We supply roofers and duct fitters, and want our own aviation snips: one-handed, right-cutting shears for sheet metal.
Users work outdoors, often on ladders, with one hand on the sheet.

1. Volume: 20,000 a year.
2. They must cut galvanised steel sheet up to 1.2 mm, our thickest stock, anywhere along the jaws. The squeeze must not exceed 300 N with the hand centred on the grips.
3. Each full stroke must cut at least 30 mm.
4. In long cuts through the middle of a sheet, both cut strips must get past the tool, and the hand must stay off their edges.
5. Thin sheet must be sheared right up to the tips, not folded between the jaws.
6. A 400 N squeeze on something that won't cut, such as a nail, must not bend the tool permanently.
7. They must open by themselves after each cut. The return force must be no more than 25 N at the hand.
8. They must lock shut for carrying. One hand must be able to lock and release them.
9. Closed length: 290 mm at most. Mass: 620 g at most.
10. Life: 100,000 strokes, which is 200 a day for two working years. Wear at the blades' joint must be adjustable with ordinary hand tools.
11. They must stand rain and dew, and hold well in a wet glove.
12. They must show green, the trade's colour for right-cutting snips.
13. Cost: €14 at most, packed, ex works.

# The design

**1. What the sheet and the hand ask**

Shearing 1.2 mm galvanised steel with edges crossing at 14° takes about 0.5 × 1.2² × 300 MPa / tan 14° = 870 N. I design for 1000 N. The worst place is the tip, about 61 mm from the blades' joint, which makes 61 Nm. A hand is centred about 40 mm from the handles' ends. The abuse case is 400 N there, with a nail where the open edges first cross, 25 mm from the joint.

**2. One lever is not enough in 290 mm**

Plain crossed levers leave 290 − 60 − 40 = 190 mm for the hand, so the tip needs 61,000 / 190 = 321 N. That misses the 300 N limit.

I therefore use a four-bar linkage. The handles turn on their own pivot, 30.5 mm behind the main bolt. Bolts 35 mm behind that pivot drive the blades' 64.4 mm tails. Near closure the blades turn 0.52 times as fast as the handles. With the hand 130 mm behind the handle pivot, each newton gives 130 / 0.52 = 250 N·mm. The tip then needs about 243 N, in a tool 260 mm long. The handle pivot is not fixed to the blades; it floats about 2 mm.

**3. Getting the sheet past the joint**

If the edges met in the plane of the bosses, the joint would block the strips. I put the cutting plane 10 mm to one side. The main bolt's head ends at 9.2 mm, so one strip slides over it. A 38° ramp behind the upper throat lifts the other strip over the joint. With jaws in line with the handles, the sheet would run into the hand, so the jaws turn 28° away.

**4. The cut length sets the stroke**

The handles open 30°, the blades 14.8°. That cuts about 35 mm and opens the tips about 15 mm. A stop at 18° would suit small hands better, with about 108 mm over the grips at the hand's centre, but would cut only 25 mm.

Two straight edges would lose 14.8° of crossing angle during the stroke, and the force would climb. I crown the lower edge, which keeps the angle between about 14° and 17°.

**5. Edges that touch up to the tips**

Each cutting face leans 0.15° into the other from 35 mm behind the tip. Together they overlap by 2 × 35 × tan 0.15° = 0.18 mm, so the jaws spring apart and the edges stay pressed together. I estimate 100 to 140 N, to be tested. Fine teeth on the upper edge keep the sheet from sliding out.

**6. Blades that are mostly shape**

The upper blade spans more than 20 mm from tail to jaw back, yet is 7 mm thick at boss and tail. Milled from plate, it would be mostly chips; at 20,000 a year and €14, forging dies pay. Both blades are 42CrMo4, tough in the body and induction hardened at the edge. A groove of 3 mm radius rounds each jaw's root, where the cut bends it most.

**7. A joint that can be set**

The nail case puts 4.4 kN on the jaw and 1.8 kN on the tail, about 6 kN together on the main bolt. Its 8.92 mm shank carries that at 6000 / 62.5 = 96 MPa in shear, and reaches 3.5 mm into the lower blade, so the thread is spared. The bolt is screwed in until its head bears without play, then locked by a thin nut. It can go in 0.5 mm further as the faces wear.

Rain washes oil off these faces, so a ring groove round the bolt, 1.5 mm wide and 0.8 mm deep in the lower blade, holds grease. The upper boss covers it at every opening, and at least 0.3 mm of its depth is left when the bolt's 0.5 mm is used up.

**8. Handles within the mass limit**

Solid steel handles of the same outline would add about 90 mm² × 110 mm × 2 = 20 cm³, or 155 g, and break the 620 g limit. I fold channels from 2 mm C45 strip, 13 mm wide. At 400 N they see about 190 MPa just ahead of the grips. The upper handle's eyes are sunk and the lower's raised, so they nest with 0.4 mm of play. Noses stop the opening; lugs stop the squeeze 3° past the latched position.

**9. Opening and locking with one hand**

A torsion spring round the handle pivot presses on both handles. Its 2.8 mm wire gives 0.6 Nm open and 2.2 Nm latched, or 2200 / 130 = 17 N at the hand. Wire of 3.2 mm, wound as far, would give 29 N.

The same spring spreads the tail bolts, so a hook between them stays seated. A squeeze of about 2° frees it, and the thumb pushes it forward. A loop at the handles' ends would be out of the thumb's reach. A wave washer's friction parks the latch.

**10. Grips for wet gloves**

One green polypropylene body fits both handles, turned over, so one mould serves. Black TPE covers the back and end, where the hand presses, and the hand side of a guard.

**Making**

- Blades: drop forge, quench and temper, mill, harden the edge, grind, blacken. This asks for 6° of draft and 1 mm of stock on working faces.
- Handles and latch: progressive dies, harden, plate. This asks for one thickness and inside bend radii of 1.5 times that.
- Linkage bolts: 23MnB4, cold headed, threads and knurls rolled, plated.
- Main bolt: 42CrMo4, headed, hardened, ground.
- Spring: bent on a wire former. Sleeve: sawn from tube.
- Grips: injection moulded, cushions moulded over them.
- Bought: M8 × 1 thin nut, three M5 lock nuts and washers, wave washer.

**Assembly**

1. Fill the lower blade's ring groove with grease, pair the oiled blades, set the main bolt, lock its nut.
2. Lay spring and sleeve between the tails.
3. Slide on the upper, then the lower handle, at the open stop.
4. Line up the eyes with a drift and press in the pivot bolt.
5. Add wave washer and latch, and press in both tail bolts.
6. Fit washers and nuts. They tighten against the bolts' shanks, so they cannot pinch the joints.
7. Press on the moulded grips; make a test cut.

**Check against the brief**

1. Volume: met; dies and moulds suit 20,000 a year.
2. Squeeze: not shown. The tip takes 243 + 17 = 260 N, and dry edges up to 4200 / 250 = 17 N more: 277 N of 300 N. Joint friction has still to be worked out, and the whole tested.
3. Cut: met, about 35 mm against 30 mm.
4. Strips and hand: to be tested. The latch's tab stands 3 mm beyond the cutting plane, and the linkage bolts' heads up to 2 mm; the tab's end is ramped and the heads are domed, so that the strip slides off.
5. Thin sheet: to be tested. A 200 N sideways twist without a cut may part the tips by about 0.15 mm; if thin sheet then folds, the throat must be stiffer.
6. Nail at 400 N: missed, with no margin. I estimate the upper throat just at its yield; to be tested. Before release the throat must become thicker, by an amount still to be worked out, also for a nail at the tips, which bends it more (1.64 kN × 47 mm against 4.4 kN × 12 mm); 620 − 556 = 64 g is free for it, but it may narrow the strips' way, and a stiffer throat presses the edges harder, so the jaws' set must be matched to it. The model still has the thinner throat.
7. Return: force met, 17 N latched and 18 N fully squeezed, against 25 N. Opening: missed with dry edges; with oil not shown, as the jaws' press loads the joint's faces too; their friction has to be worked out, and the opening tested. The joint has its ring of grease, and how long one filling lasts is to be tested too. But rain also washes oil off the edges, so before release the jaws' set must be reduced: dry edges alone can take 0.5 × 140 N × 0.06 m = 4.2 Nm, all that the spring gives the blades (2.2 / 0.52). How far thin sheet allows this has to be tried. The model still has the jaws' full set.
8. Lock: one-handed by layout; to be tested. Pulled apart while locked, the latch may yield from about 320 N at the hand.
9. Size: met, about 260 mm of 290 mm and 556 g of 620 g.
10. Life: to be tested. The spring has almost no fatigue margin at 100,000 strokes, and replacing it means driving out the knurled bolts. Its stress must come down, by thinner wire or less wind, and the jaws' set be matched to the weaker spring. Joint adjustment: met, 0.5 mm with a hexagon key and a spanner.
11. Weather and grip: to be tested. The joints have no seals and need oil. So do the blackened blades and spring: the buyer must be asked whether that will do, or their finish must change.
12. Green: met.
13. Cost: not shown; parts, work and packing have yet to be costed against €14. Forged blades, pressed handles and the shared grip body serve it.

One more question: the open grips measure about 132 mm across at the hand's centre, so a full stroke needs a large hand. A hold close behind the guards, centred about 114 mm from the handle pivot, still spans about 122 mm and raises the squeeze at the tip to 260 × 130 / 114 = 296 N, or 316 N with dry edges, before joint friction; smaller hands must cut in shorter strokes. Whether they too must reach 30 mm is still to be asked of the buyer; if so, the open grips must span less without shortening the cut below 30 mm, by slimmer grips or by a linkage that turns the blades further for the same swing, which raises the squeeze.

design.py (build123d, millimetres) builds the pieces and their assembly, and ends with product, the parts list, where each made piece names the folder of its shop programs. Its other words: bodies: what moves as one, the first standing still; joins: how the copies of a body hold; joints: a tree, each at 0 in the pose drawn; after: joints that move first; holds_by: the pair that keeps a setting, or hand, or load; flexible: thin and springy; stops: copies that meet at the end of a range; loops: pins that close a linkage; springs: their two ends; order: each copy with the way it comes from, and how far; show: about six seconds of the product at work; stands: false if it is held, hung or bolted down; in_place: wound, tied or threaded where it sits; yearly: how many are made in a year; spec: the ratings, loads, sizes and flows of such a product.

FILE: design.py
"""Offset compound-lever snips, right-cutting, closed and latched."""
from functools import cache
from math import acos, atan2, cos, degrees, radians, sin, tan

from build123d import *


def polar(r, angle):
    return r * cos(radians(angle)), r * sin(radians(angle))


# The tool's frame: the main bolt at the origin, x toward the grips, z toward the latch side.
# Outlines are lists of corners (x, y, radius).

# Linkage
PIVOT_X = 30.5  # main bolt to handle pivot
SPLAY = 4  # each handle's web against the tool's axis
PIN = (33.5, 10)  # tail bolt, in the handle's frame: origin at the handle pivot, x along the web
TAIL_X, TAIL_Y, _ = Vector(PIN).rotate(Axis.Z, SPLAY) + (PIVOT_X, 0)
PIN_HOLE = 6
SWING, SQUEEZE = 30, 3  # handles: open and squeezed, from the latched position
LATCH_SWING = 43.5
TILT, LIFT = 20, 38.6

# Blades. Their frame is turned by OFFSET, so that x runs along the cut.
OFFSET = 28
BOSS_T, TAIL_T = 7, 7
CUT_Z = 10  # cutting plane, beside the plane of the bosses
SET, SET_X = 0.15, -25  # each cutting face leans this many degrees into the other from here on; the jaws are drawn unsprung, and press with 100 to 140 N
MAIN_HOLE = 9
SEAT_D, SEAT_DEPTH = 15, 1  # spot face under the main bolt's head
GREASE_D, GREASE_BORE, GREASE_DEPTH = 17, 14, 0.8  # ring groove in the lower bearing face: always under the upper boss, and deeper than the faces can wear
PILOT_DEPTH, PAD_T, PAD_R = 5, 12, 8  # the lower boss takes the bolt's shank, then its thread, in a pad that is faced for the jam nut
DRAFT, PARTING, STOCK, EDGE_R = 6, 2, 1, 1.2  # forging
CRANK_OUT, CRANK_IN, CRANK_END = 16.5, 19, 24.5  # ramps from boss to tail
TAIL_R = 6.5  # tail ends
HUB_R, HUB_T = 5.8, 8.6  # each tail's hub is faced to turn in its channel with 0.4 of play
TAIL = [(14, -1, 10), (17.5, -11, 6), (33, -12.5, 30), (50, -TAIL_Y + TAIL_R - 2, 30), (TAIL_X + TAIL_R, -TAIL_Y + TAIL_R + 0.5, 6),
        (TAIL_X + TAIL_R, -TAIL_Y - TAIL_R, 6), (52.5, -TAIL_Y - TAIL_R + 0.3, 15), (44, -23, 20), (34, -25.3, 30), (11, -25.5, 6)]
UPPER_BOSS = [(-18.5, 2, 3), (6, 17, 3), (11.5, 7, 8)]  # its front wall runs straight on into the throat
LOWER_BOSS = [(-7, -12, 10), (-23, -4.5, 3), (-21, 11.5, 3), (-12, 13.3, 20), (2, 13.3, 15), (10.5, 10, 8)]
RECESS = ((26.5, -18.5), (42, -17), 5.5, 0.6)  # panel in both faces of a tail: from, to, width, depth
UPPER_JAW = [(-65, 7.5, 2.5), (-12, 5.5, 20), (14.3, 6, 3), (14.3, 15, 10), (10, 28.7, 8), (-24, 28.7, 105), (-50, 22, 45)]
CROWN = [(-63, 11.3, 0), (-32, 17.5, 150), (8.5, 18.5, 10), (16.5, 8, 0)]  # back of the upper jaw, x and z
RISER_SKEW = 5  # the upper jaw's inner face falls back behind the edge
THROAT_X, HEEL_X, TIP_X = -13, -14.5, -60  # ends of the upper and lower cutting faces
UPPER_FACE_Y, LOWER_FACE_X = -15.5, 18.5  # ends of the bearing faces
UPPER_EDGE_Y, UPPER_BEVEL = 10, 65
RAMP_Y, RAMP_ANGLE, RAMP_L = 12.5, 38, 32  # behind the throat a ramp leads the cut strip over the joint
RELIEF_W, RELIEF = 14, 0.2  # beside the ramp the jaw stands back from the strip's edge
ROOT_R = 3  # a round groove, as deep as the relief, blends each jaw's root and lets the wheel run out
ROOT_OFF = 2  # the upper jaw's groove runs this far ahead of throat and ramp
TOOTH_X, TOOTH_PITCH, TOOTH_DEPTH, TOOTH_LONG, TEETH = -56, 1, 0.25, 2.5, 39  # serrations
LOWER_JAW = [(-66, 11.5, 2.5), (-51, 3, 25), (-26, -0.5, 40), (-12, -8.5, 2), (-12, 19, 2), (-39, 18, 150)]
GUIDE = [(10, CUT_Z + STOCK), (2.5, 4.8), (-9, STOCK)]  # hollow face of the lower jaw, y and z
LAND = [(HEEL_X - 0.2, 10, 1.2), (HEEL_X - 0.2, -15, 0), (-7, -15, 0)]  # ahead of the lower bearing face the boss steps down
LAND_STEP = 0.6
LOWER_EDGE = [(TIP_X, 11), (-40, 14.7), (HEEL_X, 16.3)]  # crowned edge
LOWER_BEVEL, BEVEL_FOOT = 76, 2.5
CLAW = [(-62, 7, 11.8), (-46, 1.3, 14.9), (-30, -3.7, 16.8), (-14, -7.2, 17.6), (2, -9, 23), (18, -9, 31)]  # x, z of the back, y of the flank
CLAW_FLANK = 65

# Handles
SHEET_T, CHANNEL_W, BEND_R = 2, 13, 3
WEB_Y, WEB_X, HANDLE_END = 21.5, 26, 167
WALL_Y = WEB_Y - BEND_R - SHEET_T
EYE_R = 7.4
EMBOSS_R, EMBOSS_FILLET = 8, 1
SUNK, RAISED = -0.9, 1.3  # the upper handle's eyes are embossed inward, and the lower handle's step out over them with 0.4 of play
CURL, CURL_L = 35, 8  # ahead of the web, each wall's edge runs this many degrees into the fold, over this length
NOSE_ANGLE = 179.5 - SPLAY - SWING / 2  # the noses meet when the handles are open; half a degree is left for the trimmed edge
LUG_ANGLE = 0.15 - SPLAY + SQUEEZE / 2  # the lugs meet flat in a full squeeze; a little is left for the trimmed edge
INNER_EDGE = [(56, 7.5, 20), (HANDLE_END, 10.5, 0)]
EDGE_SLOPE = (INNER_EDGE[1][1] - INNER_EDGE[0][1]) / (HANDLE_END - INNER_EDGE[0][0])
BARB_X, BARB_PITCH, BARBS, BARB_L, BARB_H = 76, 11, 8, 4, 0.25  # on the tapered edges, so that each bites fresh plastic in the grip's floor
SAW = [(x + run, INNER_EDGE[0][1] + EDGE_SLOPE * (x + run - INNER_EDGE[0][0]) - high, 0)
       for x in range(BARB_X, BARB_X + BARBS * BARB_PITCH, BARB_PITCH) for run, high in ((0, 0), (0, BARB_H), (BARB_L, 0))]
WALL = [(*polar(EYE_R, 10), 0), (33, 1.3, 6), (*polar(37.4, LUG_ANGLE), 1), (*polar(39.6, LUG_ANGLE), 0.8), (43, 5.8, 12), INNER_EDGE[0], *SAW, INNER_EDGE[1]]
UPPER_NOSE = [(3.5, WALL_Y, 0), (-2, 14.5, 20), (-11.5, 11.5, 8), (*polar(14.5, NOSE_ANGLE), 1)]
LOWER_NOSE = [(5.5, WALL_Y, 0), (-9, 10.5, 7), (*polar(12.5, NOSE_ANGLE), 1)]

# Latch: origin at its pivot, the hook toward -y
LATCH_T, LATCH_R, NOTCH_R = 1.5, 7, 3.5
LATCH_HOLE = 8
WAVE_D, WAVE_BORE, WAVE_T, WASHER_GAP = 14, 8.2, 0.15, 0.6  # the wave washer at its working height (1.1 when free)
LATCH_Z = CHANNEL_W / 2 + WASHER_GAP
HOOK_Y = -2 * TAIL_Y
HEEL_Y = -28
LATCH_BACK = [(-LATCH_R, LATCH_R, 6.8), (-LATCH_R, HEEL_Y, 0), (1, -36.5, 2)]
LATCH_FRONT = [(5, -31, 2), (5, HOOK_Y - NOTCH_R + 1.4, 0.8), (-NOTCH_R, HOOK_Y - NOTCH_R - 1.1, 3.4),  # the tip rises: the spring seats the hook, a squeeze frees it
               (-NOTCH_R, HOOK_Y + NOTCH_R + 1.5, 3.4), (5, HOOK_Y + NOTCH_R + 2.6, 1.5),  # room for the bolt in a full squeeze
               (5, -11, 20), (LATCH_R + 1, LATCH_R, 6.8)]
TAB_Y, TAB_H, TAB_R = -8.5, 6, 1.5 * LATCH_T  # thumb tab, with a wide bend for C45
TAB_RAMP = [(0, HEEL_Y), (45, -23.5), (90, -18)]  # degrees into its bend and y: its end is a ramp, which the cut strip and the catch bolt slide off
TAB_TOP_Y = -15
BEAD_Y, BEAD_L, BEAD_W, BEAD_H = -11, 7, 2.5, 1.2

# Bolts and nuts
PIN_D, PIN_THREAD, PIN_THREAD_L = 5.9, (5, 0.8), 8.8  # M5; washer and nut tighten against the end of the shank
KNURL_D, KNURL_L = PIN_HOLE + 0.15, 1.8  # over the crests of a straight knurl; pressed into the near wall, it keeps each bolt from turning
PLAIN_T = 1  # plain washer under each lock nut
DOME_D, DOME_H, DOME_RIM = 9.8, 2.8, 0.6
LATCH_COLLAR = (LATCH_HOLE - 0.15, WASHER_GAP + LATCH_T)  # it bears on the wall and fixes the room for latch and wave washer
CATCH_COLLAR = (2 * NOTCH_R - 0.2, WASHER_GAP + LATCH_T + 0.6)  # with room for the hook under the head
PIVOT_STACK = CHANNEL_W + 2 * RAISED
MAIN_HEAD_D, MAIN_HEAD_H = 13, 3.2  # screwed in until the head bears, without play, then locked by the jam nut
MAIN_THREAD, MAIN_L, MAIN_D = (8, 1), 23.5, MAIN_HOLE - 0.08  # M8 x 1 and a ground shank
PILOT_D = MAIN_D + 0.03  # the shank stands still in the lower blade, bored close so that the thread takes no shear
TAKE_UP = 0.5  # the main bolt can be drawn in this much further as the blades wear
MAIN_GRIP = BOSS_T - SEAT_DEPTH + PILOT_DEPTH - MAIN_THREAD[1] - TAKE_UP
KEY, KEY_DEPTH = 4, 3  # a hexagon key holds the main bolt by its tip while the jam nut is tightened
TIP_CHAMFER = 0.5

# Spring and sleeve
WIRE, COIL_R, COIL_PITCH, TURNS = 2.8, 9.5, 2.85, 1.5  # 0.6 Nm open, 2.2 Nm closed: it draws the set blades apart
LEG_DIP, LEG_RISE, FOOT_RISE = 15, 60, 2.5  # each leg dips inside a tail's end, rises behind it and runs on to the web
THIGH_L, KNEE_R, SHIN_L, ANKLE_R = 30, 9, 5.3, 6
COIL_FREE, KNEE_FREE, ANKLE_FREE = -23, 6, -6  # each bend as formed, against the latched shape: the legs flex too, and must stay off the tails
SLEEVE_D, SLEEVE_BORE, SLEEVE_L = 15, 6.4, 6.4  # 0.8 of end play between the sunk eyes

# Grips, in the handle's frame. Rows: x, lower y, upper y, half width, corner radius, lean.
GRIP = [(68.5, 5.6, 25.1, 9.6, 2.5, 20), (95, 5, 25.2, 9.6, 2.5, 0), (121, 5, 25.2, 9.6, 2.5, 0), (147, 5.7, 25.2, 9.4, 3.2, 0), (172, 7.5, 25, 9.1, 4.5, 0)]
COLLAR = [(60.5, 5, 24.3, 9.3, 2, 38), (64, 4.8, 25, 9.7, 2.3, 31), (68.5, 4.6, 26.3, 11.4, 3, 20), (72.5, 4.9, 25.5, 10.6, 3, 17), (77, 6.6, 24, 8.6, 2.5, 15)]
MOUTH_X = 55.5
LEAN_Y, DOME_R, END_R, HORN_ROOT = 15, 30, 3.5, 20
SKIN = 1.2  # thickness of the cushion
GUARD, REST = (68.5, 45.3, 4.6, 7.5), (95.5, 37, 4, 6.5)  # horns: x, top, half thickness, half width
TONGUE = (64.5, 40, 3.3, 7.8)  # the hard core of the guard
SOFT_EDGE = [(62, 27.3), (67, 25.5), (71.6, 20), (75.6, 13.8), (81, 10.4), (87.3, 13.5), (93, 19.3), (98, 20.7), (102.8, 17.5), (107.5, 11.3), (113, 10), (123, 10.8),
             (139, 11.7), (158, 11.3), (163.5, 10), (164.5, 7)]
MARK = (97, 11.5, 5.5, 0.3)  # round moulding mark: x, y, diameter, depth
SEAT_X, SEAT_DRAFT, RIB_R, RIB_Y = 50, 0.55, 1.2, 13  # seat for the channel
GRIP_FIT, RIB_CRUSH = 0.08, 0.2  # press fit a side, at roof and floor, and on the ribs


def rounded(corners):
    """A face from an outline."""
    with BuildSketch(mode=Mode.PRIVATE) as sketch:
        with BuildLine():
            FilletPolyline(*[c[:2] for c in corners], radius=[c[2] for c in corners], close=True)
        make_face()
    return sketch.face()


def drafted(outline, up, down):
    """A forged body that narrows both ways from its parting at z = 0."""
    with BuildPart() as body:
        for way, height in ((1, up), (-1, down)):
            with BuildPart() as half:
                extrude(rounded(outline), amount=height, dir=(0, 0, way))
                draft(half.faces().filter_by(lambda f: abs(f.normal_at().Z) < 0.5), Plane((0, 0, 0), z_dir=(0, 0, way)), DRAFT)
    return body.part


def rim(part, *ways):
    """The edges between a forging's drafted walls and its faces that look up (1) or down (-1)."""
    walls = [f for f in part.faces() if abs(f.normal_at().Z) < 0.3]
    faces = [f for f in part.faces() if any(f.normal_at().Z * way > 0.3 for way in ways)]
    return list({e for f in walls for e in f.edges()} & {e for f in faces for e in f.edges()})


def shank(boss):
    """Boss and cranked tail as forged, in the tool's frame, the outer face up."""
    with BuildPart() as part:
        with Locations((0, 0, PARTING)):
            add(drafted(TAIL + boss, BOSS_T, BOSS_T))
        with BuildSketch(Plane.XZ.rotated((0, 0, -OFFSET))):
            add(rounded([(-40, BOSS_T, 0), (CRANK_OUT, BOSS_T, 2), (CRANK_END, TAIL_T / 2, 3), (80, TAIL_T / 2, 0),
                         (80, -TAIL_T / 2, 0), (CRANK_END, -TAIL_T / 2, 3), (CRANK_IN, -STOCK, 3), (-40, -STOCK, 0)]))
        extrude(amount=60, both=True, mode=Mode.INTERSECT)
        fillet(rim(part.part, 1, -1), EDGE_R)
        start, end, width, depth = RECESS
        with BuildSketch(Plane.XY.offset(TAIL_T / 2 - depth), mode=Mode.PRIVATE) as panel:
            SlotCenterPoint((Vector(start) + end) / 2, end, width - depth)
        recess = extrude(panel.sketch, amount=2 * depth, taper=-30, mode=Mode.PRIVATE)
        add([recess, recess.mirror(Plane.XY)], mode=Mode.SUBTRACT)
        with BuildSketch(Plane.XY.offset(PARTING), mode=Mode.PRIVATE) as hub:
            with Locations((TAIL_X, -TAIL_Y)):
                Circle(HUB_R)
        for way in (1, -1):
            extrude(hub.sketch, amount=way * (HUB_T / 2 + STOCK) - PARTING, taper=DRAFT)
    return part.part


def tail_eye():
    """What is machined off a tail's hub: both faces and the bore."""
    with BuildPart() as cut:
        with Locations((0, 0, HUB_T / 2 + STOCK), (0, 0, -HUB_T / 2 - STOCK)):
            Cylinder(TAIL_R, 2 * STOCK)
        Cylinder(PIN_HOLE / 2, HUB_T)
    return cut.part


UPPER_SHANK = Rot(0, 0, -OFFSET)
LOWER_SHANK = Rot(0, 0, -OFFSET) * Rot(180, 0, 0)
UPPER_TAIL, LOWER_TAIL = ((place * Pos(TAIL_X, -TAIL_Y)).position for place in (UPPER_SHANK, LOWER_SHANK))


@cache
def upper_forging():
    """The upper blade with its stock, before the jaw's underside is sunk."""
    with BuildPart() as jaw:
        with Locations((0, 0, PARTING)):
            add(drafted(UPPER_JAW, 17, PARTING + STOCK))
        with BuildSketch(Plane.XZ):
            add(rounded(CROWN + [(17, 25, 0), (-63, 25, 0)]))
        extrude(amount=40, both=True, mode=Mode.SUBTRACT)
        fillet(rim(jaw.part, 1), EDGE_R)
        run = 1 / tan(radians(UPPER_BEVEL))
        with BuildSketch(Pos(THROAT_X, UPPER_EDGE_Y) * Rot(0, 0, RISER_SKEW) * Plane.YZ.location):
            add(rounded([(-15, BOSS_T, 0), ((BOSS_T - CUT_Z) * run, BOSS_T, 4), (12 * run, CUT_Z + 12, 0), (-15, CUT_Z + 12, 0)]))
        extrude(amount=60, both=True, mode=Mode.SUBTRACT)
        add(UPPER_SHANK * shank(UPPER_BOSS))
    return jaw.part


RAMP = Pos(THROAT_X, RAMP_Y, CUT_Z) * Rot(0, 0, RAMP_ANGLE)  # x up the ramp


@cache
def upper_hollow():
    """The room under the upper jaw, where the lower jaw and the cut strip pass."""
    top = CUT_Z - STOCK
    with BuildPart() as keel:
        for z, x, y in ((-5, THROAT_X + 2.5, 9), (top, THROAT_X + 0.3, 23)):
            with BuildSketch(Plane.XY.offset(z)):
                add(rounded([(x, -70, 0), (90, -70, 0), (90, y, 0), (x, y, 5)]))
        loft()
        split(bisect_by=Plane(RAMP * Pos(0, -RELIEF) * Rot(-DRAFT, 0, 0) * Plane.XZ.location))
    with BuildPart() as room:
        with Locations((-80, -65, -5)):
            Box(160, 110, top + 5, align=Align.MIN)
        add(keel.part, mode=Mode.SUBTRACT)
    return room.part


UPPER_SET, LOWER_SET = (Pos(SET_X, 0, CUT_Z) * Rot(0, lean, 0) for lean in (-SET, SET))  # the cutting faces
BEVEL_PLANE = Pos(0, UPPER_EDGE_Y, CUT_Z) * Rot(UPPER_BEVEL, 0, 0)  # x along the edge, y up the bevel
UPPER_ROOT_X, LOWER_ROOT_X = THROAT_X - ROOT_OFF, HEEL_X + ROOT_R
ROOT_BEND = Vector(UPPER_ROOT_X, RAMP_Y + ROOT_OFF * tan(radians(45 - RAMP_ANGLE / 2)))
UPPER_ROOT = [Vector(UPPER_ROOT_X, 0), ROOT_BEND, ROOT_BEND + polar(RAMP_L, RAMP_ANGLE)]
LOWER_ROOT = [Vector(LOWER_ROOT_X, y) for y in (-20, 25)]


def groove(path, floor, way):
    """A round-bottomed groove along straight runs, open upward (1) or downward (-1)."""
    with BuildPart() as cut:
        for start, end in zip(path, path[1:]):
            with BuildSketch(Plane(start + (0, 0, floor), x_dir=(0, 0, way), z_dir=end - start)):
                SlotOverall(2 * CUT_Z, 2 * ROOT_R, align=(Align.MIN, Align.CENTER))
            extrude(amount=(end - start).length)
        for bend in path[1:-1]:
            with Locations(Plane(bend + (0, 0, floor + way * ROOT_R), z_dir=(0, 0, way))):
                Sphere(ROOT_R)
                Cylinder(ROOT_R, CUT_Z, align=(Align.CENTER, Align.CENTER, Align.MIN))
    return cut.part


def make_upper_blade():
    with BuildPart() as blade:
        add(upper_forging())
        add(upper_hollow(), mode=Mode.SUBTRACT)
        with Locations((0, UPPER_FACE_Y, 0)):  # bearing face
            Box(50, 40, 5, align=(Align.CENTER, Align.MIN, Align.MAX), mode=Mode.SUBTRACT)
        with Locations(UPPER_SET * Pos(UPPER_ROOT_X - SET_X, 0)):  # cutting face
            Box(60, 80, 20, align=(Align.MAX, Align.CENTER, Align.MAX), mode=Mode.SUBTRACT)
        with BuildSketch(RAMP * Pos(RAMP_L / 2, ROOT_OFF + RELIEF_W / 2, RELIEF)):
            SlotCenterToCenter(RAMP_L, RELIEF_W)
        extrude(amount=-2 * STOCK, mode=Mode.SUBTRACT)
        add(groove(UPPER_ROOT, CUT_Z + RELIEF, -1), mode=Mode.SUBTRACT)
        with Locations(BEVEL_PLANE * Pos(THROAT_X, 0)):
            Box(60, 30, 10, align=(Align.MAX, Align.CENTER, Align.MIN), mode=Mode.SUBTRACT)
        with BuildSketch(BEVEL_PLANE * Pos(TOOTH_X, 0, -TOOTH_DEPTH) * Rot(degrees(atan2(TOOTH_DEPTH, TOOTH_LONG)), 0, 0) * Plane.XZ.location):
            with GridLocations(TOOTH_PITCH, 0, TEETH, 1, align=Align.MIN):
                Polygon((0, 0), (0.45, 0.45), (-0.45, 0.45), align=None)
        extrude(amount=TOOTH_LONG + 1, both=True, mode=Mode.SUBTRACT)
        Hole(MAIN_HOLE / 2)
        with Locations((0, 0, BOSS_T + SEAT_DEPTH)):
            Cylinder(SEAT_D / 2, 4 * SEAT_DEPTH, mode=Mode.SUBTRACT)
        with Locations(UPPER_TAIL):
            add(tail_eye(), mode=Mode.SUBTRACT)
    return blade.part


@cache
def lower_forging():
    """The lower blade with its stock, before the jaw's back is sunk."""
    with BuildPart() as jaw:
        with Locations((0, 0, -PARTING)):
            add(drafted(LOWER_JAW, PARTING + CUT_Z + STOCK, BOSS_T - PARTING))
        with BuildSketch(Plane.YZ):
            with BuildLine():
                ThreePointArc(*GUIDE)
                Polyline(GUIDE[2], (-20, STOCK), (-20, 15), (GUIDE[0][0], 15), GUIDE[0])
            make_face()
        extrude(amount=-70, mode=Mode.SUBTRACT)
        add(LOWER_SHANK * shank(LOWER_BOSS))
        extrude(Pos(0, 0, -LAND_STEP) * rounded(LAND), amount=BOSS_T, dir=(0, 0, 1), taper=-DRAFT, mode=Mode.SUBTRACT)
        with BuildSketch(Plane.XZ):  # pad for the jam nut
            add(rounded([(0, -PAD_T - STOCK, 0), (PAD_R, -PAD_T - STOCK, EDGE_R), (PAD_R + 1, -BOSS_T, 2), (PAD_R + 3, -BOSS_T, 0), (0, -PARTING, 0)]))
        revolve(axis=Axis.Z)
    return jaw.part


@cache
def lower_hollow():
    """The room behind the lower jaw, where the cut strip curls away."""
    top = CUT_Z - STOCK / 2
    with BuildPart() as room:
        for x, z, y in CLAW:
            with BuildSketch(Plane.YZ.offset(x)):
                add(rounded([(-30, z, 0), (y - (top - z) / tan(radians(CLAW_FLANK)), z, 3), (y, top, 0), (40, top, 0), (40, -15, 0), (-30, -15, 0)]))
        loft()
        Cylinder(PAD_R + 3.5, 40, mode=Mode.SUBTRACT)
    return room.part


LOWER_ARC = Edge.make_three_point_arc(*LOWER_EDGE)
BEVEL_FROM, BEVEL_ARC = degrees(acos((HEEL_X + 1 - LOWER_ARC.arc_center.X) / LOWER_ARC.radius)), 15

def make_lower_blade():
    with BuildPart() as bevel:
        r, run = LOWER_ARC.radius, 1 / tan(radians(LOWER_BEVEL))
        with BuildSketch(Pos(LOWER_ARC.arc_center) * Rot(0, 0, BEVEL_FROM) * Plane.XZ.location):
            Polygon((r + 2 * run, CUT_Z + 2), (r - (CUT_Z - BEVEL_FOOT) * run, BEVEL_FOOT), (r + 8, BEVEL_FOOT), (r + 8, CUT_Z + 2), align=None)
        revolve(axis=Axis(LOWER_ARC.arc_center, (0, 0, 1)), revolution_arc=BEVEL_ARC)
    with BuildPart() as blade:
        add(lower_forging())
        add(lower_hollow(), mode=Mode.SUBTRACT)
        add(groove(LOWER_ROOT, -RELIEF, 1), mode=Mode.SUBTRACT)
        with Locations((LOWER_ROOT_X, 0, 0)):  # bearing face
            Box(LOWER_FACE_X - LOWER_ROOT_X, 60, 15, align=(Align.MIN, Align.CENTER, Align.MIN), mode=Mode.SUBTRACT)
        add(Pos(0, 0, -GREASE_DEPTH) * ring(GREASE_D, GREASE_BORE, 2 * GREASE_DEPTH), mode=Mode.SUBTRACT)
        with Locations(LOWER_SET):  # cutting face
            Box(140, 60, 5, align=(Align.CENTER, Align.CENTER, Align.MIN), mode=Mode.SUBTRACT)
        add(bevel.part, mode=Mode.SUBTRACT)
        split(bisect_by=Plane.XY.offset(-PAD_T))
        CounterBoreHole(MAIN_THREAD[0] / 2, PILOT_D / 2, PILOT_DEPTH)
        with Locations(LOWER_TAIL):
            add(tail_eye(), mode=Mode.SUBTRACT)
    return blade.part


def folded(low, high, half, radius):
    """The section of a channel, across x."""
    with BuildSketch(mode=Mode.PRIVATE) as section:
        with Locations((high, 0)):
            RectangleRounded(60, 2 * half, radius, align=(Align.MAX, Align.CENTER))
        split(bisect_by=Plane.YZ.offset(low))
    return section.sketch


def beyond(fold, edge):
    """The room on the -x side of an edge that runs slanting into a fold. fold: x along its axis, y toward its start; edge: (degrees, x)."""
    with BuildPart() as room:
        for angle, x in edge:
            with BuildSketch(fold * Rot(angle, 0, 0) * Pos(x, 1)):
                Rectangle(20, 6, align=(Align.MAX, Align.MIN))
        loft()
    return room.part

def channel(wall, step):
    """The inside (wall 0) or outside (wall SHEET_T) of a handle's channel, running on past its edges, with the eyes embossed by step."""
    half = CHANNEL_W / 2 - SHEET_T + wall
    with BuildPart() as form:
        with BuildSketch(Plane.YZ.offset(-20)):
            add(folded(-12, WEB_Y - SHEET_T + wall, half, BEND_R + wall))
        extrude(amount=HANDLE_END + 25)
        side = [(0, half + step, 0), (EMBOSS_R, half + step, EMBOSS_FILLET), (EMBOSS_R + abs(step), half, EMBOSS_FILLET), (EMBOSS_R + 3, half, 0)]
        Cylinder(EMBOSS_R + 3, CHANNEL_W, mode=Mode.SUBTRACT)
        with BuildSketch(Plane.XZ):
            add(rounded(side + [(x, -z, r) for x, z, r in reversed(side)]))
        revolve(axis=Axis.Z)
    return form.part


def handle(nose, step):
    nose_x = nose[0][0]
    with BuildPart() as part:
        add(channel(SHEET_T, step))
        add(channel(0, step), mode=Mode.SUBTRACT)
        with BuildSketch():
            add(rounded(WALL + [(HANDLE_END, WEB_Y + 1, 0), (nose_x, WEB_Y + 1, 0)] + nose + [(0, 0, 0)]))
            Circle(EYE_R)
        extrude(amount=CHANNEL_W, both=True, mode=Mode.INTERSECT)
        fold = Pos(0, WALL_Y, CHANNEL_W / 2 - SHEET_T - BEND_R)
        curl = beyond(fold * Rot(90, 0, 0), [(-CURL * t, nose_x + CURL_L * t) for t in (0, 0.5, 1)])
        add([curl, curl.mirror(Plane.XY)], mode=Mode.SUBTRACT)
        with BuildSketch(Plane.YZ.offset(WEB_X)):  # way in for the tail
            (y, z), (_, y0, z0) = polar(10, 90 - CURL), fold.position
            Polygon((y0, -z0), (y0 + y, -z0 - z), (y0 + y, z0 + z), (y0, z0), align=None)
        extrude(amount=-WEB_X, mode=Mode.SUBTRACT)
        with Locations((0, 0), PIN):
            Hole(PIN_HOLE / 2)
    return part.part


def make_upper_handle():
    return handle(UPPER_NOSE, SUNK)


def make_lower_handle():
    return handle(LOWER_NOSE, RAISED)


def make_latch():
    with BuildPart() as tab:
        with BuildSketch(Plane.XZ.offset(-TAB_Y)):
            for t, mode in ((0, Mode.ADD), (LATCH_T, Mode.SUBTRACT)):
                x = -LATCH_R - TAB_R - LATCH_T + t
                add(rounded([(1 - LATCH_R, t, 0), (x, t, TAB_R + LATCH_T - t), (x, TAB_H, 0), (1 - LATCH_R, TAB_H, 0)]), mode=mode)
        extrude(amount=TAB_Y - HEEL_Y)
        fold = Plane((-LATCH_R, 0, TAB_R + LATCH_T), x_dir=(0, 1, 0), z_dir=(-1, 0, 0))
        add(beyond(fold.location, TAB_RAMP), mode=Mode.SUBTRACT)
        with BuildSketch(Plane.YZ):
            Polygon((HEEL_Y, fold.origin.Z), (TAB_RAMP[-1][1], fold.origin.Z), (TAB_TOP_Y, TAB_H), (HEEL_Y, TAB_H), align=None)
        extrude(amount=-2 * LATCH_R, mode=Mode.SUBTRACT)
    with BuildPart() as latch:
        extrude(rounded(LATCH_BACK + LATCH_FRONT), amount=LATCH_T)
        for z, mode in ((LATCH_T, Mode.ADD), (0, Mode.SUBTRACT)):  # thumb bead
            with BuildSketch(Plane.XY.offset(z)):
                with Locations((0, BEAD_Y)):
                    SlotOverall(BEAD_L + 2 * BEAD_H, BEAD_W + 2 * BEAD_H, rotation=90)
            extrude(amount=BEAD_H, taper=45, mode=mode)
        add(tab.part.split(Plane.YZ.offset(-LATCH_R), Keep.BOTTOM))
        Hole(LATCH_HOLE / 2)
    return latch.part


def bolt_section(head, steps, thread, pitch, length, rolled=True):
    """Half a bolt: its head, plain steps (diameter, depth), and a thread that stops one pitch short of them."""
    core = thread - 0.65 * pitch
    tip = (thread if rolled else core) / 2
    with BuildSketch(mode=Mode.PRIVATE) as section:
        add(head)
        for d, depth in steps + [(core, length - 1)]:
            Rectangle(d / 2, depth, align=(Align.MIN, Align.MAX))
        neck = steps[-1][1] + pitch
        point = thread / 2 - TIP_CHAMFER
        Polygon((0, -neck), (0, -length), (point, -length), (tip, tip - point - length), (tip, -neck), align=None)
    return section.face()


def bolt(*sizes):
    with BuildPart() as part:
        with BuildSketch(Plane.XZ):
            add(bolt_section(*sizes))
        revolve(axis=Axis.Z)
    return part.part


def dome():
    with BuildSketch() as head:
        with BuildLine():
            Polyline((0, DOME_H), (0, 0), (DOME_D / 2, 0), (DOME_D / 2, DOME_RIM))
            TangentArc((0, DOME_H), (DOME_D / 2, DOME_RIM), tangent=(1, 0))
        make_face()
    return head.sketch


def pan():
    return rounded([(0, 0, 0), (MAIN_HEAD_D / 2, 0, 0), (MAIN_HEAD_D / 2, MAIN_HEAD_H, 1.8), (0, MAIN_HEAD_H, 0)])


def pin(stack, collar=None):
    """A linkage bolt whose shank, from its head or its collar on, is as long as the stack of walls."""
    seat = collar[1] if collar else 0
    return dome(), [*filter(None, [collar]), (KNURL_D, seat + KNURL_L), (PIN_D, seat + stack)], *PIN_THREAD, seat + stack + PIN_THREAD_L


PIVOT_BOLT, LATCH_BOLT, CATCH_BOLT = pin(PIVOT_STACK), pin(CHANNEL_W, LATCH_COLLAR), pin(CHANNEL_W, CATCH_COLLAR)
MAIN_BOLT = (pan(), [(MAIN_D, MAIN_GRIP)], *MAIN_THREAD, MAIN_L)


def make_pivot_bolt():
    return bolt(*PIVOT_BOLT)


def make_latch_bolt():
    return bolt(*LATCH_BOLT)


def make_catch_bolt():
    return bolt(*CATCH_BOLT)


def make_main_bolt():
    with BuildPart() as part:
        add(bolt(*MAIN_BOLT))
        with BuildSketch(Plane.XY.offset(-MAIN_L)):
            RegularPolygon(KEY / 2, 6, major_radius=False)
        extrude(amount=KEY_DEPTH, mode=Mode.SUBTRACT)
    return part.part


def nut(thread, flats, height, ring=0):
    with BuildPart() as part:
        with BuildSketch():
            RegularPolygon(flats / 2, 6, major_radius=False)
        extrude(amount=height)
        with BuildSketch(Plane.XZ):
            Polygon((0, 0), (flats / 2, 0), (flats / 2 + 1.7, 1), (flats / 2 + 1.7, height - 1), (flats / 2, height), (0, height), align=None)
        revolve(axis=Axis.Z, mode=Mode.INTERSECT)
        if ring:
            with Locations((0, 0, height)):
                Cylinder(flats / 2 - 0.25, ring, align=(Align.CENTER, Align.CENTER, Align.MIN))
            fillet(part.edges().sort_by(Axis.Z)[-1], 0.6)
        Hole(thread / 2)
    return part.part


def make_lock_nut():  # ISO 7040 M5
    return nut(PIN_THREAD[0], 8, 4.7, 1.5)


def make_jam_nut():  # thin nut M8 x 1, the fine-pitch form of ISO 4035 (ISO 8675)
    return nut(MAIN_THREAD[0], 13, 4)


def ring(outside, bore, height):
    with BuildPart() as part:
        Cylinder(outside / 2, height, align=(Align.CENTER, Align.CENTER, Align.MIN))
        Hole(bore / 2)
    return part.part


def make_wave_washer():  # 8 x 14 x 0.15, three waves
    wave = (WASHER_GAP - WAVE_T) / 2
    rims = [Edge.make_spline([(*polar(d / 2, a), wave + wave * cos(radians(3 * a))) for a in range(0, 360, 10)], periodic=True) for d in (WAVE_BORE, WAVE_D)]
    with BuildPart() as washer:
        extrude(Face.make_surface_from_curves(*rims), amount=WAVE_T, dir=(0, 0, 1))
    return washer.part


def make_washer():  # ISO 7089 M5
    return ring(10, 5.3, PLAIN_T)


def make_sleeve():
    return ring(SLEEVE_D, SLEEVE_BORE, SLEEVE_L)


COIL_ANGLE = 360 * TURNS + 2 * (LEG_DIP - SPLAY)
LEG_Z = COIL_PITCH * COIL_ANGLE / 720
FOOT_Y = WALL_Y + ((BEND_R - WIRE / 2) ** 2 - (LEG_Z - CHANNEL_W / 2 + SHEET_T + BEND_R) ** 2) ** 0.5  # in the fold's corner


def spring_leg():
    """The upper leg's centre line, along the tool's axes but with the handle pivot at the origin."""
    with BuildLine() as leg:
        thigh = PolarLine(polar(COIL_R, 90 - LEG_DIP), THIGH_L, -LEG_DIP)
        knee = JernArc(thigh @ 1, thigh % 1, KNEE_R, LEG_DIP + LEG_RISE)
        shin = PolarLine(knee @ 1, SHIN_L, LEG_RISE)
        ankle = JernArc(shin @ 1, shin % 1, ANKLE_R, FOOT_RISE - LEG_RISE)
        PolarLine(ankle @ 1, (FOOT_Y - (ankle @ 1).Y) / sin(radians(FOOT_RISE)), FOOT_RISE)
    return Pos(0, 0, LEG_Z) * Rot(0, 0, SPLAY) * leg.wire()


def make_spring():
    leg = spring_leg()
    coil = Pos(0, 0, -LEG_Z) * Rot(0, 0, LEG_DIP - SPLAY - 90) * Edge.make_helix(COIL_PITCH, 2 * LEG_Z, COIL_R, lefthand=True)
    with BuildPart() as spring:
        path = Wire([*leg.edges(), coil, *(Rot(180, 0, 0) * leg).edges()])
        with BuildSketch(Plane(path @ 0, z_dir=path % 0)):
            Circle(WIRE / 2)
        sweep(path=path)
    return spring.part


def grip_loft(rows, inset=0):
    """A round back over flat sides and a crowned belly."""
    with BuildPart() as body:
        for x, low, high, half, corner, lean in rows:
            slant = cos(radians(lean))
            low, high, half = (low + inset - LEAN_Y) / slant, (high - inset - LEAN_Y) / slant, half - inset
            with BuildSketch(Pos(x, LEAN_Y) * Rot(0, 0, lean) * Plane.YZ.location) as section:
                with BuildLine():
                    ThreePointArc((high - half, -half), (high, 0), (high - half, half))
                    Line((high - half, half), (low + 0.6, half))
                    ThreePointArc((low + 0.6, half), (low, 0), (low + 0.6, -half))
                    Line((low + 0.6, -half), (high - half, -half))
                make_face()
                fillet(section.vertices().sort_by(Axis.X)[:2], corner - inset)
        loft()
        if rows is GRIP:
            centre = (x - DOME_R, LEAN_Y + 1)
            with BuildPart(mode=Mode.SUBTRACT):
                with Locations(centre):
                    Box(2 * DOME_R, 30, 30, align=(Align.MIN, Align.CENTER, Align.CENTER))
                    Box(2 * DOME_R - 10, 40, 40, mode=Mode.SUBTRACT)
                    Sphere(DOME_R - inset - 0.2, rotation=(0, 0, 180), mode=Mode.SUBTRACT)
            fillet(body.faces().filter_by(GeomType.SPHERE).edges(), END_R - inset)
    return body.part


def horn(x, top, thick, wide):
    with BuildPart() as part:
        with BuildSketch():
            with BuildLine():
                Spline((1.15 * wide, HORN_ROOT), (wide, top - 1.4 * wide), (0, top), tangents=((-0.2, 1), (-1, 0)))
                Polyline((0, top), (0, HORN_ROOT), (1.15 * wide, HORN_ROOT))
            make_face()
        revolve(axis=Axis.Y)
    return Pos(x, 0) * part.part.transform_geometry(Matrix([[thick / wide, 0, 0, 0], [0, 1, 0, 0], [0, 0, 1, 0], [0, 0, 0, 1]]))


@cache
def grip_form(*horns):
    """The outside of a whole grip."""
    with BuildPart() as form:
        add([grip_loft(GRIP), grip_loft(COLLAR), *[horn(*h) for h in horns]])
        split(bisect_by=Plane.YZ.offset(MOUTH_X))
    return form.part


@cache
def soft_zone():
    """Where the soft skin lies: over the back and round the end, outside the hard core."""
    with BuildPart() as zone:
        with BuildSketch():
            with BuildLine():
                Spline(*SOFT_EDGE)
                Polyline(SOFT_EDGE[-1], (SOFT_EDGE[-1][0], 0), (180, 0), (180, 50), (55, 50), (55, SOFT_EDGE[0][1]), SOFT_EDGE[0])
            make_face()
        extrude(amount=15, dir=(-0.02, -0.06, 1))  # the step leans, for draft
        mirror(about=Plane.XY)
        add([grip_loft(GRIP, SKIN), horn(*TONGUE)], mode=Mode.SUBTRACT)
    return zone.part


@cache
def grip_seat():
    """The room for the channel, tight between its roof and floor, and between ribs on its drafted sides."""
    x0, y0, _ = INNER_EDGE[0]
    with BuildPart() as seat:
        for x in (SEAT_X, HANDLE_END):
            with BuildSketch(Plane.YZ.offset(x)):
                low, half = y0 + EDGE_SLOPE * (x - x0), CHANNEL_W / 2 + (HANDLE_END - x) * tan(radians(SEAT_DRAFT))
                add(folded(low + GRIP_FIT, WEB_Y - GRIP_FIT, half - GRIP_FIT, BEND_R + SHEET_T))
        loft()
        with BuildSketch(Plane.YZ.offset(SEAT_X)):
            with Locations([(RIB_Y, side * (CHANNEL_W / 2 + RIB_R - RIB_CRUSH)) for side in (1, -1)]):
                Circle(RIB_R)
        extrude(amount=HANDLE_END - SEAT_X, mode=Mode.SUBTRACT)
    return seat.part


def grip_shell():
    """The grip body without its seat."""
    with BuildPart() as body:
        add(grip_form(GUARD))
        add(soft_zone(), mode=Mode.SUBTRACT)
        x, y, diameter, depth = MARK
        with Locations((x, y, -GRIP[1][3])):
            Cylinder(diameter / 2, 2 * depth, mode=Mode.SUBTRACT)
    return body.part


def make_grip_body():
    with BuildPart() as body:
        add(grip_shell())
        add(grip_seat(), mode=Mode.SUBTRACT)
    return body.part


def cushion(*horns):
    with BuildPart() as skin:
        add(grip_form(*horns))
        add(soft_zone(), mode=Mode.INTERSECT)
        add(grip_seat(), mode=Mode.SUBTRACT)
    return skin.part


def make_upper_cushion():
    return cushion(GUARD, REST)


def make_lower_cushion():
    return cushion(GUARD)


TOOL = Pos(0, 0, LIFT) * Rot(90, 0, 0) * Rot(0, 0, TILT)
FLIP = Rot(180, 0, 0)
PIVOT = TOOL * Pos(PIVOT_X, 0)
UPPER, LOWER = PIVOT * Rot(0, 0, SPLAY), PIVOT * FLIP * Rot(0, 0, SPLAY)
UPPER_PIN, LOWER_PIN = TOOL * Pos(TAIL_X, TAIL_Y), TOOL * Pos(TAIL_X, -TAIL_Y)
NUT_SEATS = [axis * FLIP * Pos(0, 0, CHANNEL_W / 2 + rise) for axis, rise in ((PIVOT, RAISED), (UPPER_PIN, 0), (LOWER_PIN, 0))]

if __name__ == "__main__":
    washer, lock_nut, grip_body = make_washer(), make_lock_nut(), make_grip_body()
    assembly = Compound(children=[
        TOOL * Rot(0, 0, OFFSET) * make_upper_blade(),  # Upper blade-1
        TOOL * Rot(0, 0, OFFSET) * make_lower_blade(),  # Lower blade-1
        TOOL * Pos(0, 0, BOSS_T - SEAT_DEPTH) * make_main_bolt(),  # Main bolt-1
        TOOL * Pos(0, 0, -PAD_T) * FLIP * make_jam_nut(),  # Jam nut-1
        UPPER * make_upper_handle(),  # Upper handle-1
        LOWER * make_lower_handle(),  # Lower handle-1
        PIVOT * make_spring(),  # Spring-1
        PIVOT * Pos(0, 0, -SLEEVE_L / 2) * make_sleeve(),  # Sleeve-1
        PIVOT * Pos(0, 0, PIVOT_STACK / 2) * make_pivot_bolt(),  # Pivot bolt-1
        UPPER_PIN * Pos(0, 0, LATCH_Z + LATCH_T) * make_latch_bolt(),  # Latch bolt-1
        LOWER_PIN * Pos(0, 0, CHANNEL_W / 2 + CATCH_COLLAR[1]) * make_catch_bolt(),  # Catch bolt-1
        *[seat * washer for seat in NUT_SEATS],  # Washer
        *[seat * Pos(0, 0, PLAIN_T) * lock_nut for seat in NUT_SEATS],  # Lock nut
        UPPER_PIN * Pos(0, 0, CHANNEL_W / 2) * make_wave_washer(),  # Wave washer-1
        UPPER_PIN * Pos(0, 0, LATCH_Z) * make_latch(),  # Latch-1
        UPPER * grip_body,  # Grip body-1
        LOWER * grip_body,  # Grip body-2
        UPPER * make_upper_cushion(),  # Upper cushion-1
        LOWER * make_lower_cushion(),  # Lower cushion-1
    ])


def at(place, x=0, y=0, z=0):
    return list((place * Pos(x, y, z)).position)


def way(place, x, y, z):
    return list(Vector(at(place, x, y, z)) - place.position)


FRONT, BACK = [0, -1, 0], [0, 1, 0]
FOOT = spring_leg() @ 1

product = {
    "name": "Offset compound-lever snips",
    "yearly": 20000,
    "pieces": {
        "Upper blade": {"folder": "upper_blade", "material": "alloy steel 42CrMo4", "finish": "blackened steel"},
        "Lower blade": {"folder": "lower_blade", "material": "alloy steel 42CrMo4", "finish": "blackened steel",
                        "threads": [{"male": False, "d": MAIN_THREAD[0], "pitch": MAIN_THREAD[1], "from": [0, 0, -PILOT_DEPTH], "to": [0, 0, -PAD_T]}]},
        "Main bolt": {"folder": "main_bolt", "material": "alloy steel 42CrMo4", "finish": "blackened steel",
                      "threads": [{"male": True, "d": MAIN_THREAD[0], "pitch": MAIN_THREAD[1], "from": [0, 0, -MAIN_GRIP - MAIN_THREAD[1]], "to": [0, 0, -MAIN_L]}]},
        "Jam nut": {"bought": "ISO4035 M8x1"},
        "Upper handle": {"folder": "upper_handle", "material": "steel C45", "finish": "chrome"},
        "Lower handle": {"folder": "lower_handle", "material": "steel C45", "finish": "chrome"},
        "Spring": {"folder": "spring", "material": "spring steel", "finish": "blackened steel", "flexible": True},
        "Sleeve": {"folder": "sleeve", "material": "mild steel S235", "finish": "zinc steel"},
        "Pivot bolt": {"folder": "pivot_bolt", "material": "bolt steel 23MnB4", "finish": "chrome"},
        "Latch bolt": {"folder": "latch_bolt", "material": "bolt steel 23MnB4", "finish": "chrome"},
        "Catch bolt": {"folder": "catch_bolt", "material": "bolt steel 23MnB4", "finish": "chrome"},
        "Washer": {"bought": "ISO7089 M5"},
        "Lock nut": {"bought": "ISO7040 M5"},
        "Wave washer": {"bought": "wave spring washer 8 x 14 x 0.15, for 8 mm shaft, 25 N", "material": "spring steel", "finish": "bright steel", "grams": 0.12, "flexible": True},
        "Latch": {"folder": "latch", "material": "steel C45", "finish": "chrome"},
        "Grip body": {"folder": "grip_body", "material": "PP", "finish": "#0a9140 plastic"},
        "Upper cushion": {"folder": "upper_cushion", "material": "TPE", "finish": "black rubber"},
        "Lower cushion": {"folder": "lower_cushion", "material": "TPE", "finish": "black rubber"},
    },
    "bodies": {  # spring and sleeve can turn in the handle that they are counted with
        "lower handle": ["Lower handle-1", "Grip body-2", "Lower cushion-1", "Pivot bolt-1", "Washer-1", "Lock nut-1", "Sleeve-1", "Spring-1", "Catch bolt-1", "Washer-3", "Lock nut-3"],
        "upper handle": ["Upper handle-1", "Grip body-1", "Upper cushion-1", "Latch bolt-1", "Washer-2", "Lock nut-2", "Wave washer-1"],
        "upper blade": ["Upper blade-1"],
        "lower blade": ["Lower blade-1", "Main bolt-1", "Jam nut-1"],
        "latch": ["Latch-1"],
    },

    "joins": [
        ["Pivot bolt-1", "Lower handle-1", "press"], ["Latch bolt-1", "Upper handle-1", "press"], ["Catch bolt-1", "Lower handle-1", "press"],
        ["Grip body-1", "Upper handle-1", "press"], ["Grip body-2", "Lower handle-1", "press"],
        ["Upper cushion-1", "Grip body-1", "overmould"], ["Lower cushion-1", "Grip body-2", "overmould"],
    ],
    "joints": [
        {"name": "handles", "type": "hinge", "on": "lower handle", "moves": "upper handle", "at": at(PIVOT), "axis": FRONT, "range": [-SQUEEZE, SWING],
         "after": {"latch": LATCH_SWING}},
        {"name": "tail", "type": "hinge", "on": "lower handle", "moves": "upper blade", "at": at(LOWER_PIN), "axis": FRONT},
        {"name": "jaws", "type": "hinge", "on": "upper blade", "moves": "lower blade", "at": at(TOOL), "axis": FRONT},
        # With the handles open the latch can also be pushed back past 0; the catch bolt then cams it aside, along its heel and the tab's ramp
        {"name": "latch", "type": "hinge", "on": "upper handle", "moves": "latch", "at": at(UPPER_PIN), "axis": BACK, "range": [0, LATCH_SWING],
         "after": {"handles": -2}, "holds_by": ["Wave washer-1", "Latch-1"]},
    ],
    "loops": [{"between": ["lower blade", "upper handle"], "at": at(UPPER_PIN), "axis": FRONT}],
    "stops": [
        {"joint": "handles", "at": SWING, "between": ["Upper handle-1", "Lower handle-1"]},
        {"joint": "handles", "at": -SQUEEZE, "between": ["Upper handle-1", "Lower handle-1"]},
        {"joint": "latch", "at": 0, "between": ["Latch-1", "Catch bolt-1"]},
        {"joint": "latch", "at": LATCH_SWING, "between": ["Latch-1", "Lower handle-1"]},
    ],
    "springs": [{"copy": "Spring-1", "from": ["lower handle", at(PIVOT * FLIP, *FOOT)], "to": ["upper handle", at(PIVOT, *FOOT)]}],
    "order": [
        {"put": ["Lower blade-1"]},
        {"put": ["Upper blade-1"], "from": FRONT, "travel": 30},
        {"put": ["Main bolt-1"], "from": FRONT, "travel": 35},
        {"put": ["Jam nut-1"], "from": BACK, "travel": 15},
        {"put": ["Spring-1"], "from": FRONT, "travel": 25},
        {"put": ["Sleeve-1"], "from": FRONT, "travel": 25},
        # The handles go on at their open stop, with 4 N against the spring's legs, and a pointed drift lines up eyes and sleeve ahead of each bolt
        {"put": ["Upper handle-1"], "from": way(TOOL, 0.6, 0.8, 0), "travel": 50},
        {"put": ["Lower handle-1"], "from": way(TOOL, 0.4, -0.9, 0), "travel": 50},
        {"put": ["Pivot bolt-1"], "from": FRONT, "travel": 30},
        {"put": ["Wave washer-1"], "from": FRONT, "travel": 10},
        {"put": ["Latch-1"], "from": FRONT, "travel": 15},
        {"put": ["Latch bolt-1", "Catch bolt-1"], "from": FRONT, "travel": 30},
        {"put": ["Washer-1", "Washer-2", "Washer-3"], "from": BACK, "travel": 15},
        {"put": ["Lock nut-1", "Lock nut-2", "Lock nut-3"], "from": BACK, "travel": 15},
        # Each cushion is injected over its body
        {"group": "upper grip", "steps": [{"put": ["Grip body-1"]}, {"put": ["Upper cushion-1"], "in_place": "poured"}]},
        {"put": ["@upper grip"], "from": way(UPPER, 1, 0, 0), "travel": 120},
        {"group": "lower grip", "steps": [{"put": ["Grip body-2"]}, {"put": ["Lower cushion-1"], "in_place": "poured"}]},
        {"put": ["@lower grip"], "from": way(LOWER, 1, 0, 0), "travel": 120},
    ],
    "show": [
        {"move": {"handles": -2}, "seconds": 0.4},
        {"move": {"latch": LATCH_SWING}, "seconds": 0.6},
        {"move": {"handles": SWING}, "seconds": 1},
        {"move": {"handles": 0}, "seconds": 1},
        {"move": {"handles": SWING}, "seconds": 1},
        {"move": {"handles": -2}, "seconds": 1},
        {"move": {"latch": 0}, "seconds": 0.6},
        {"move": {"handles": 0}, "seconds": 0.4},
    ],
    "stands": False,

    "spec": {  # 1.2 mm galvanised steel takes about 1000 N, 35 from the main bolt
        "work": [{"drive": "handles", "by": "hand", "out": "jaws", "travel": 16, "newtons": 35000}],
        "loads": [{"joint": "handles", "newtons": 400}],
        "grams": 556,
    },
}
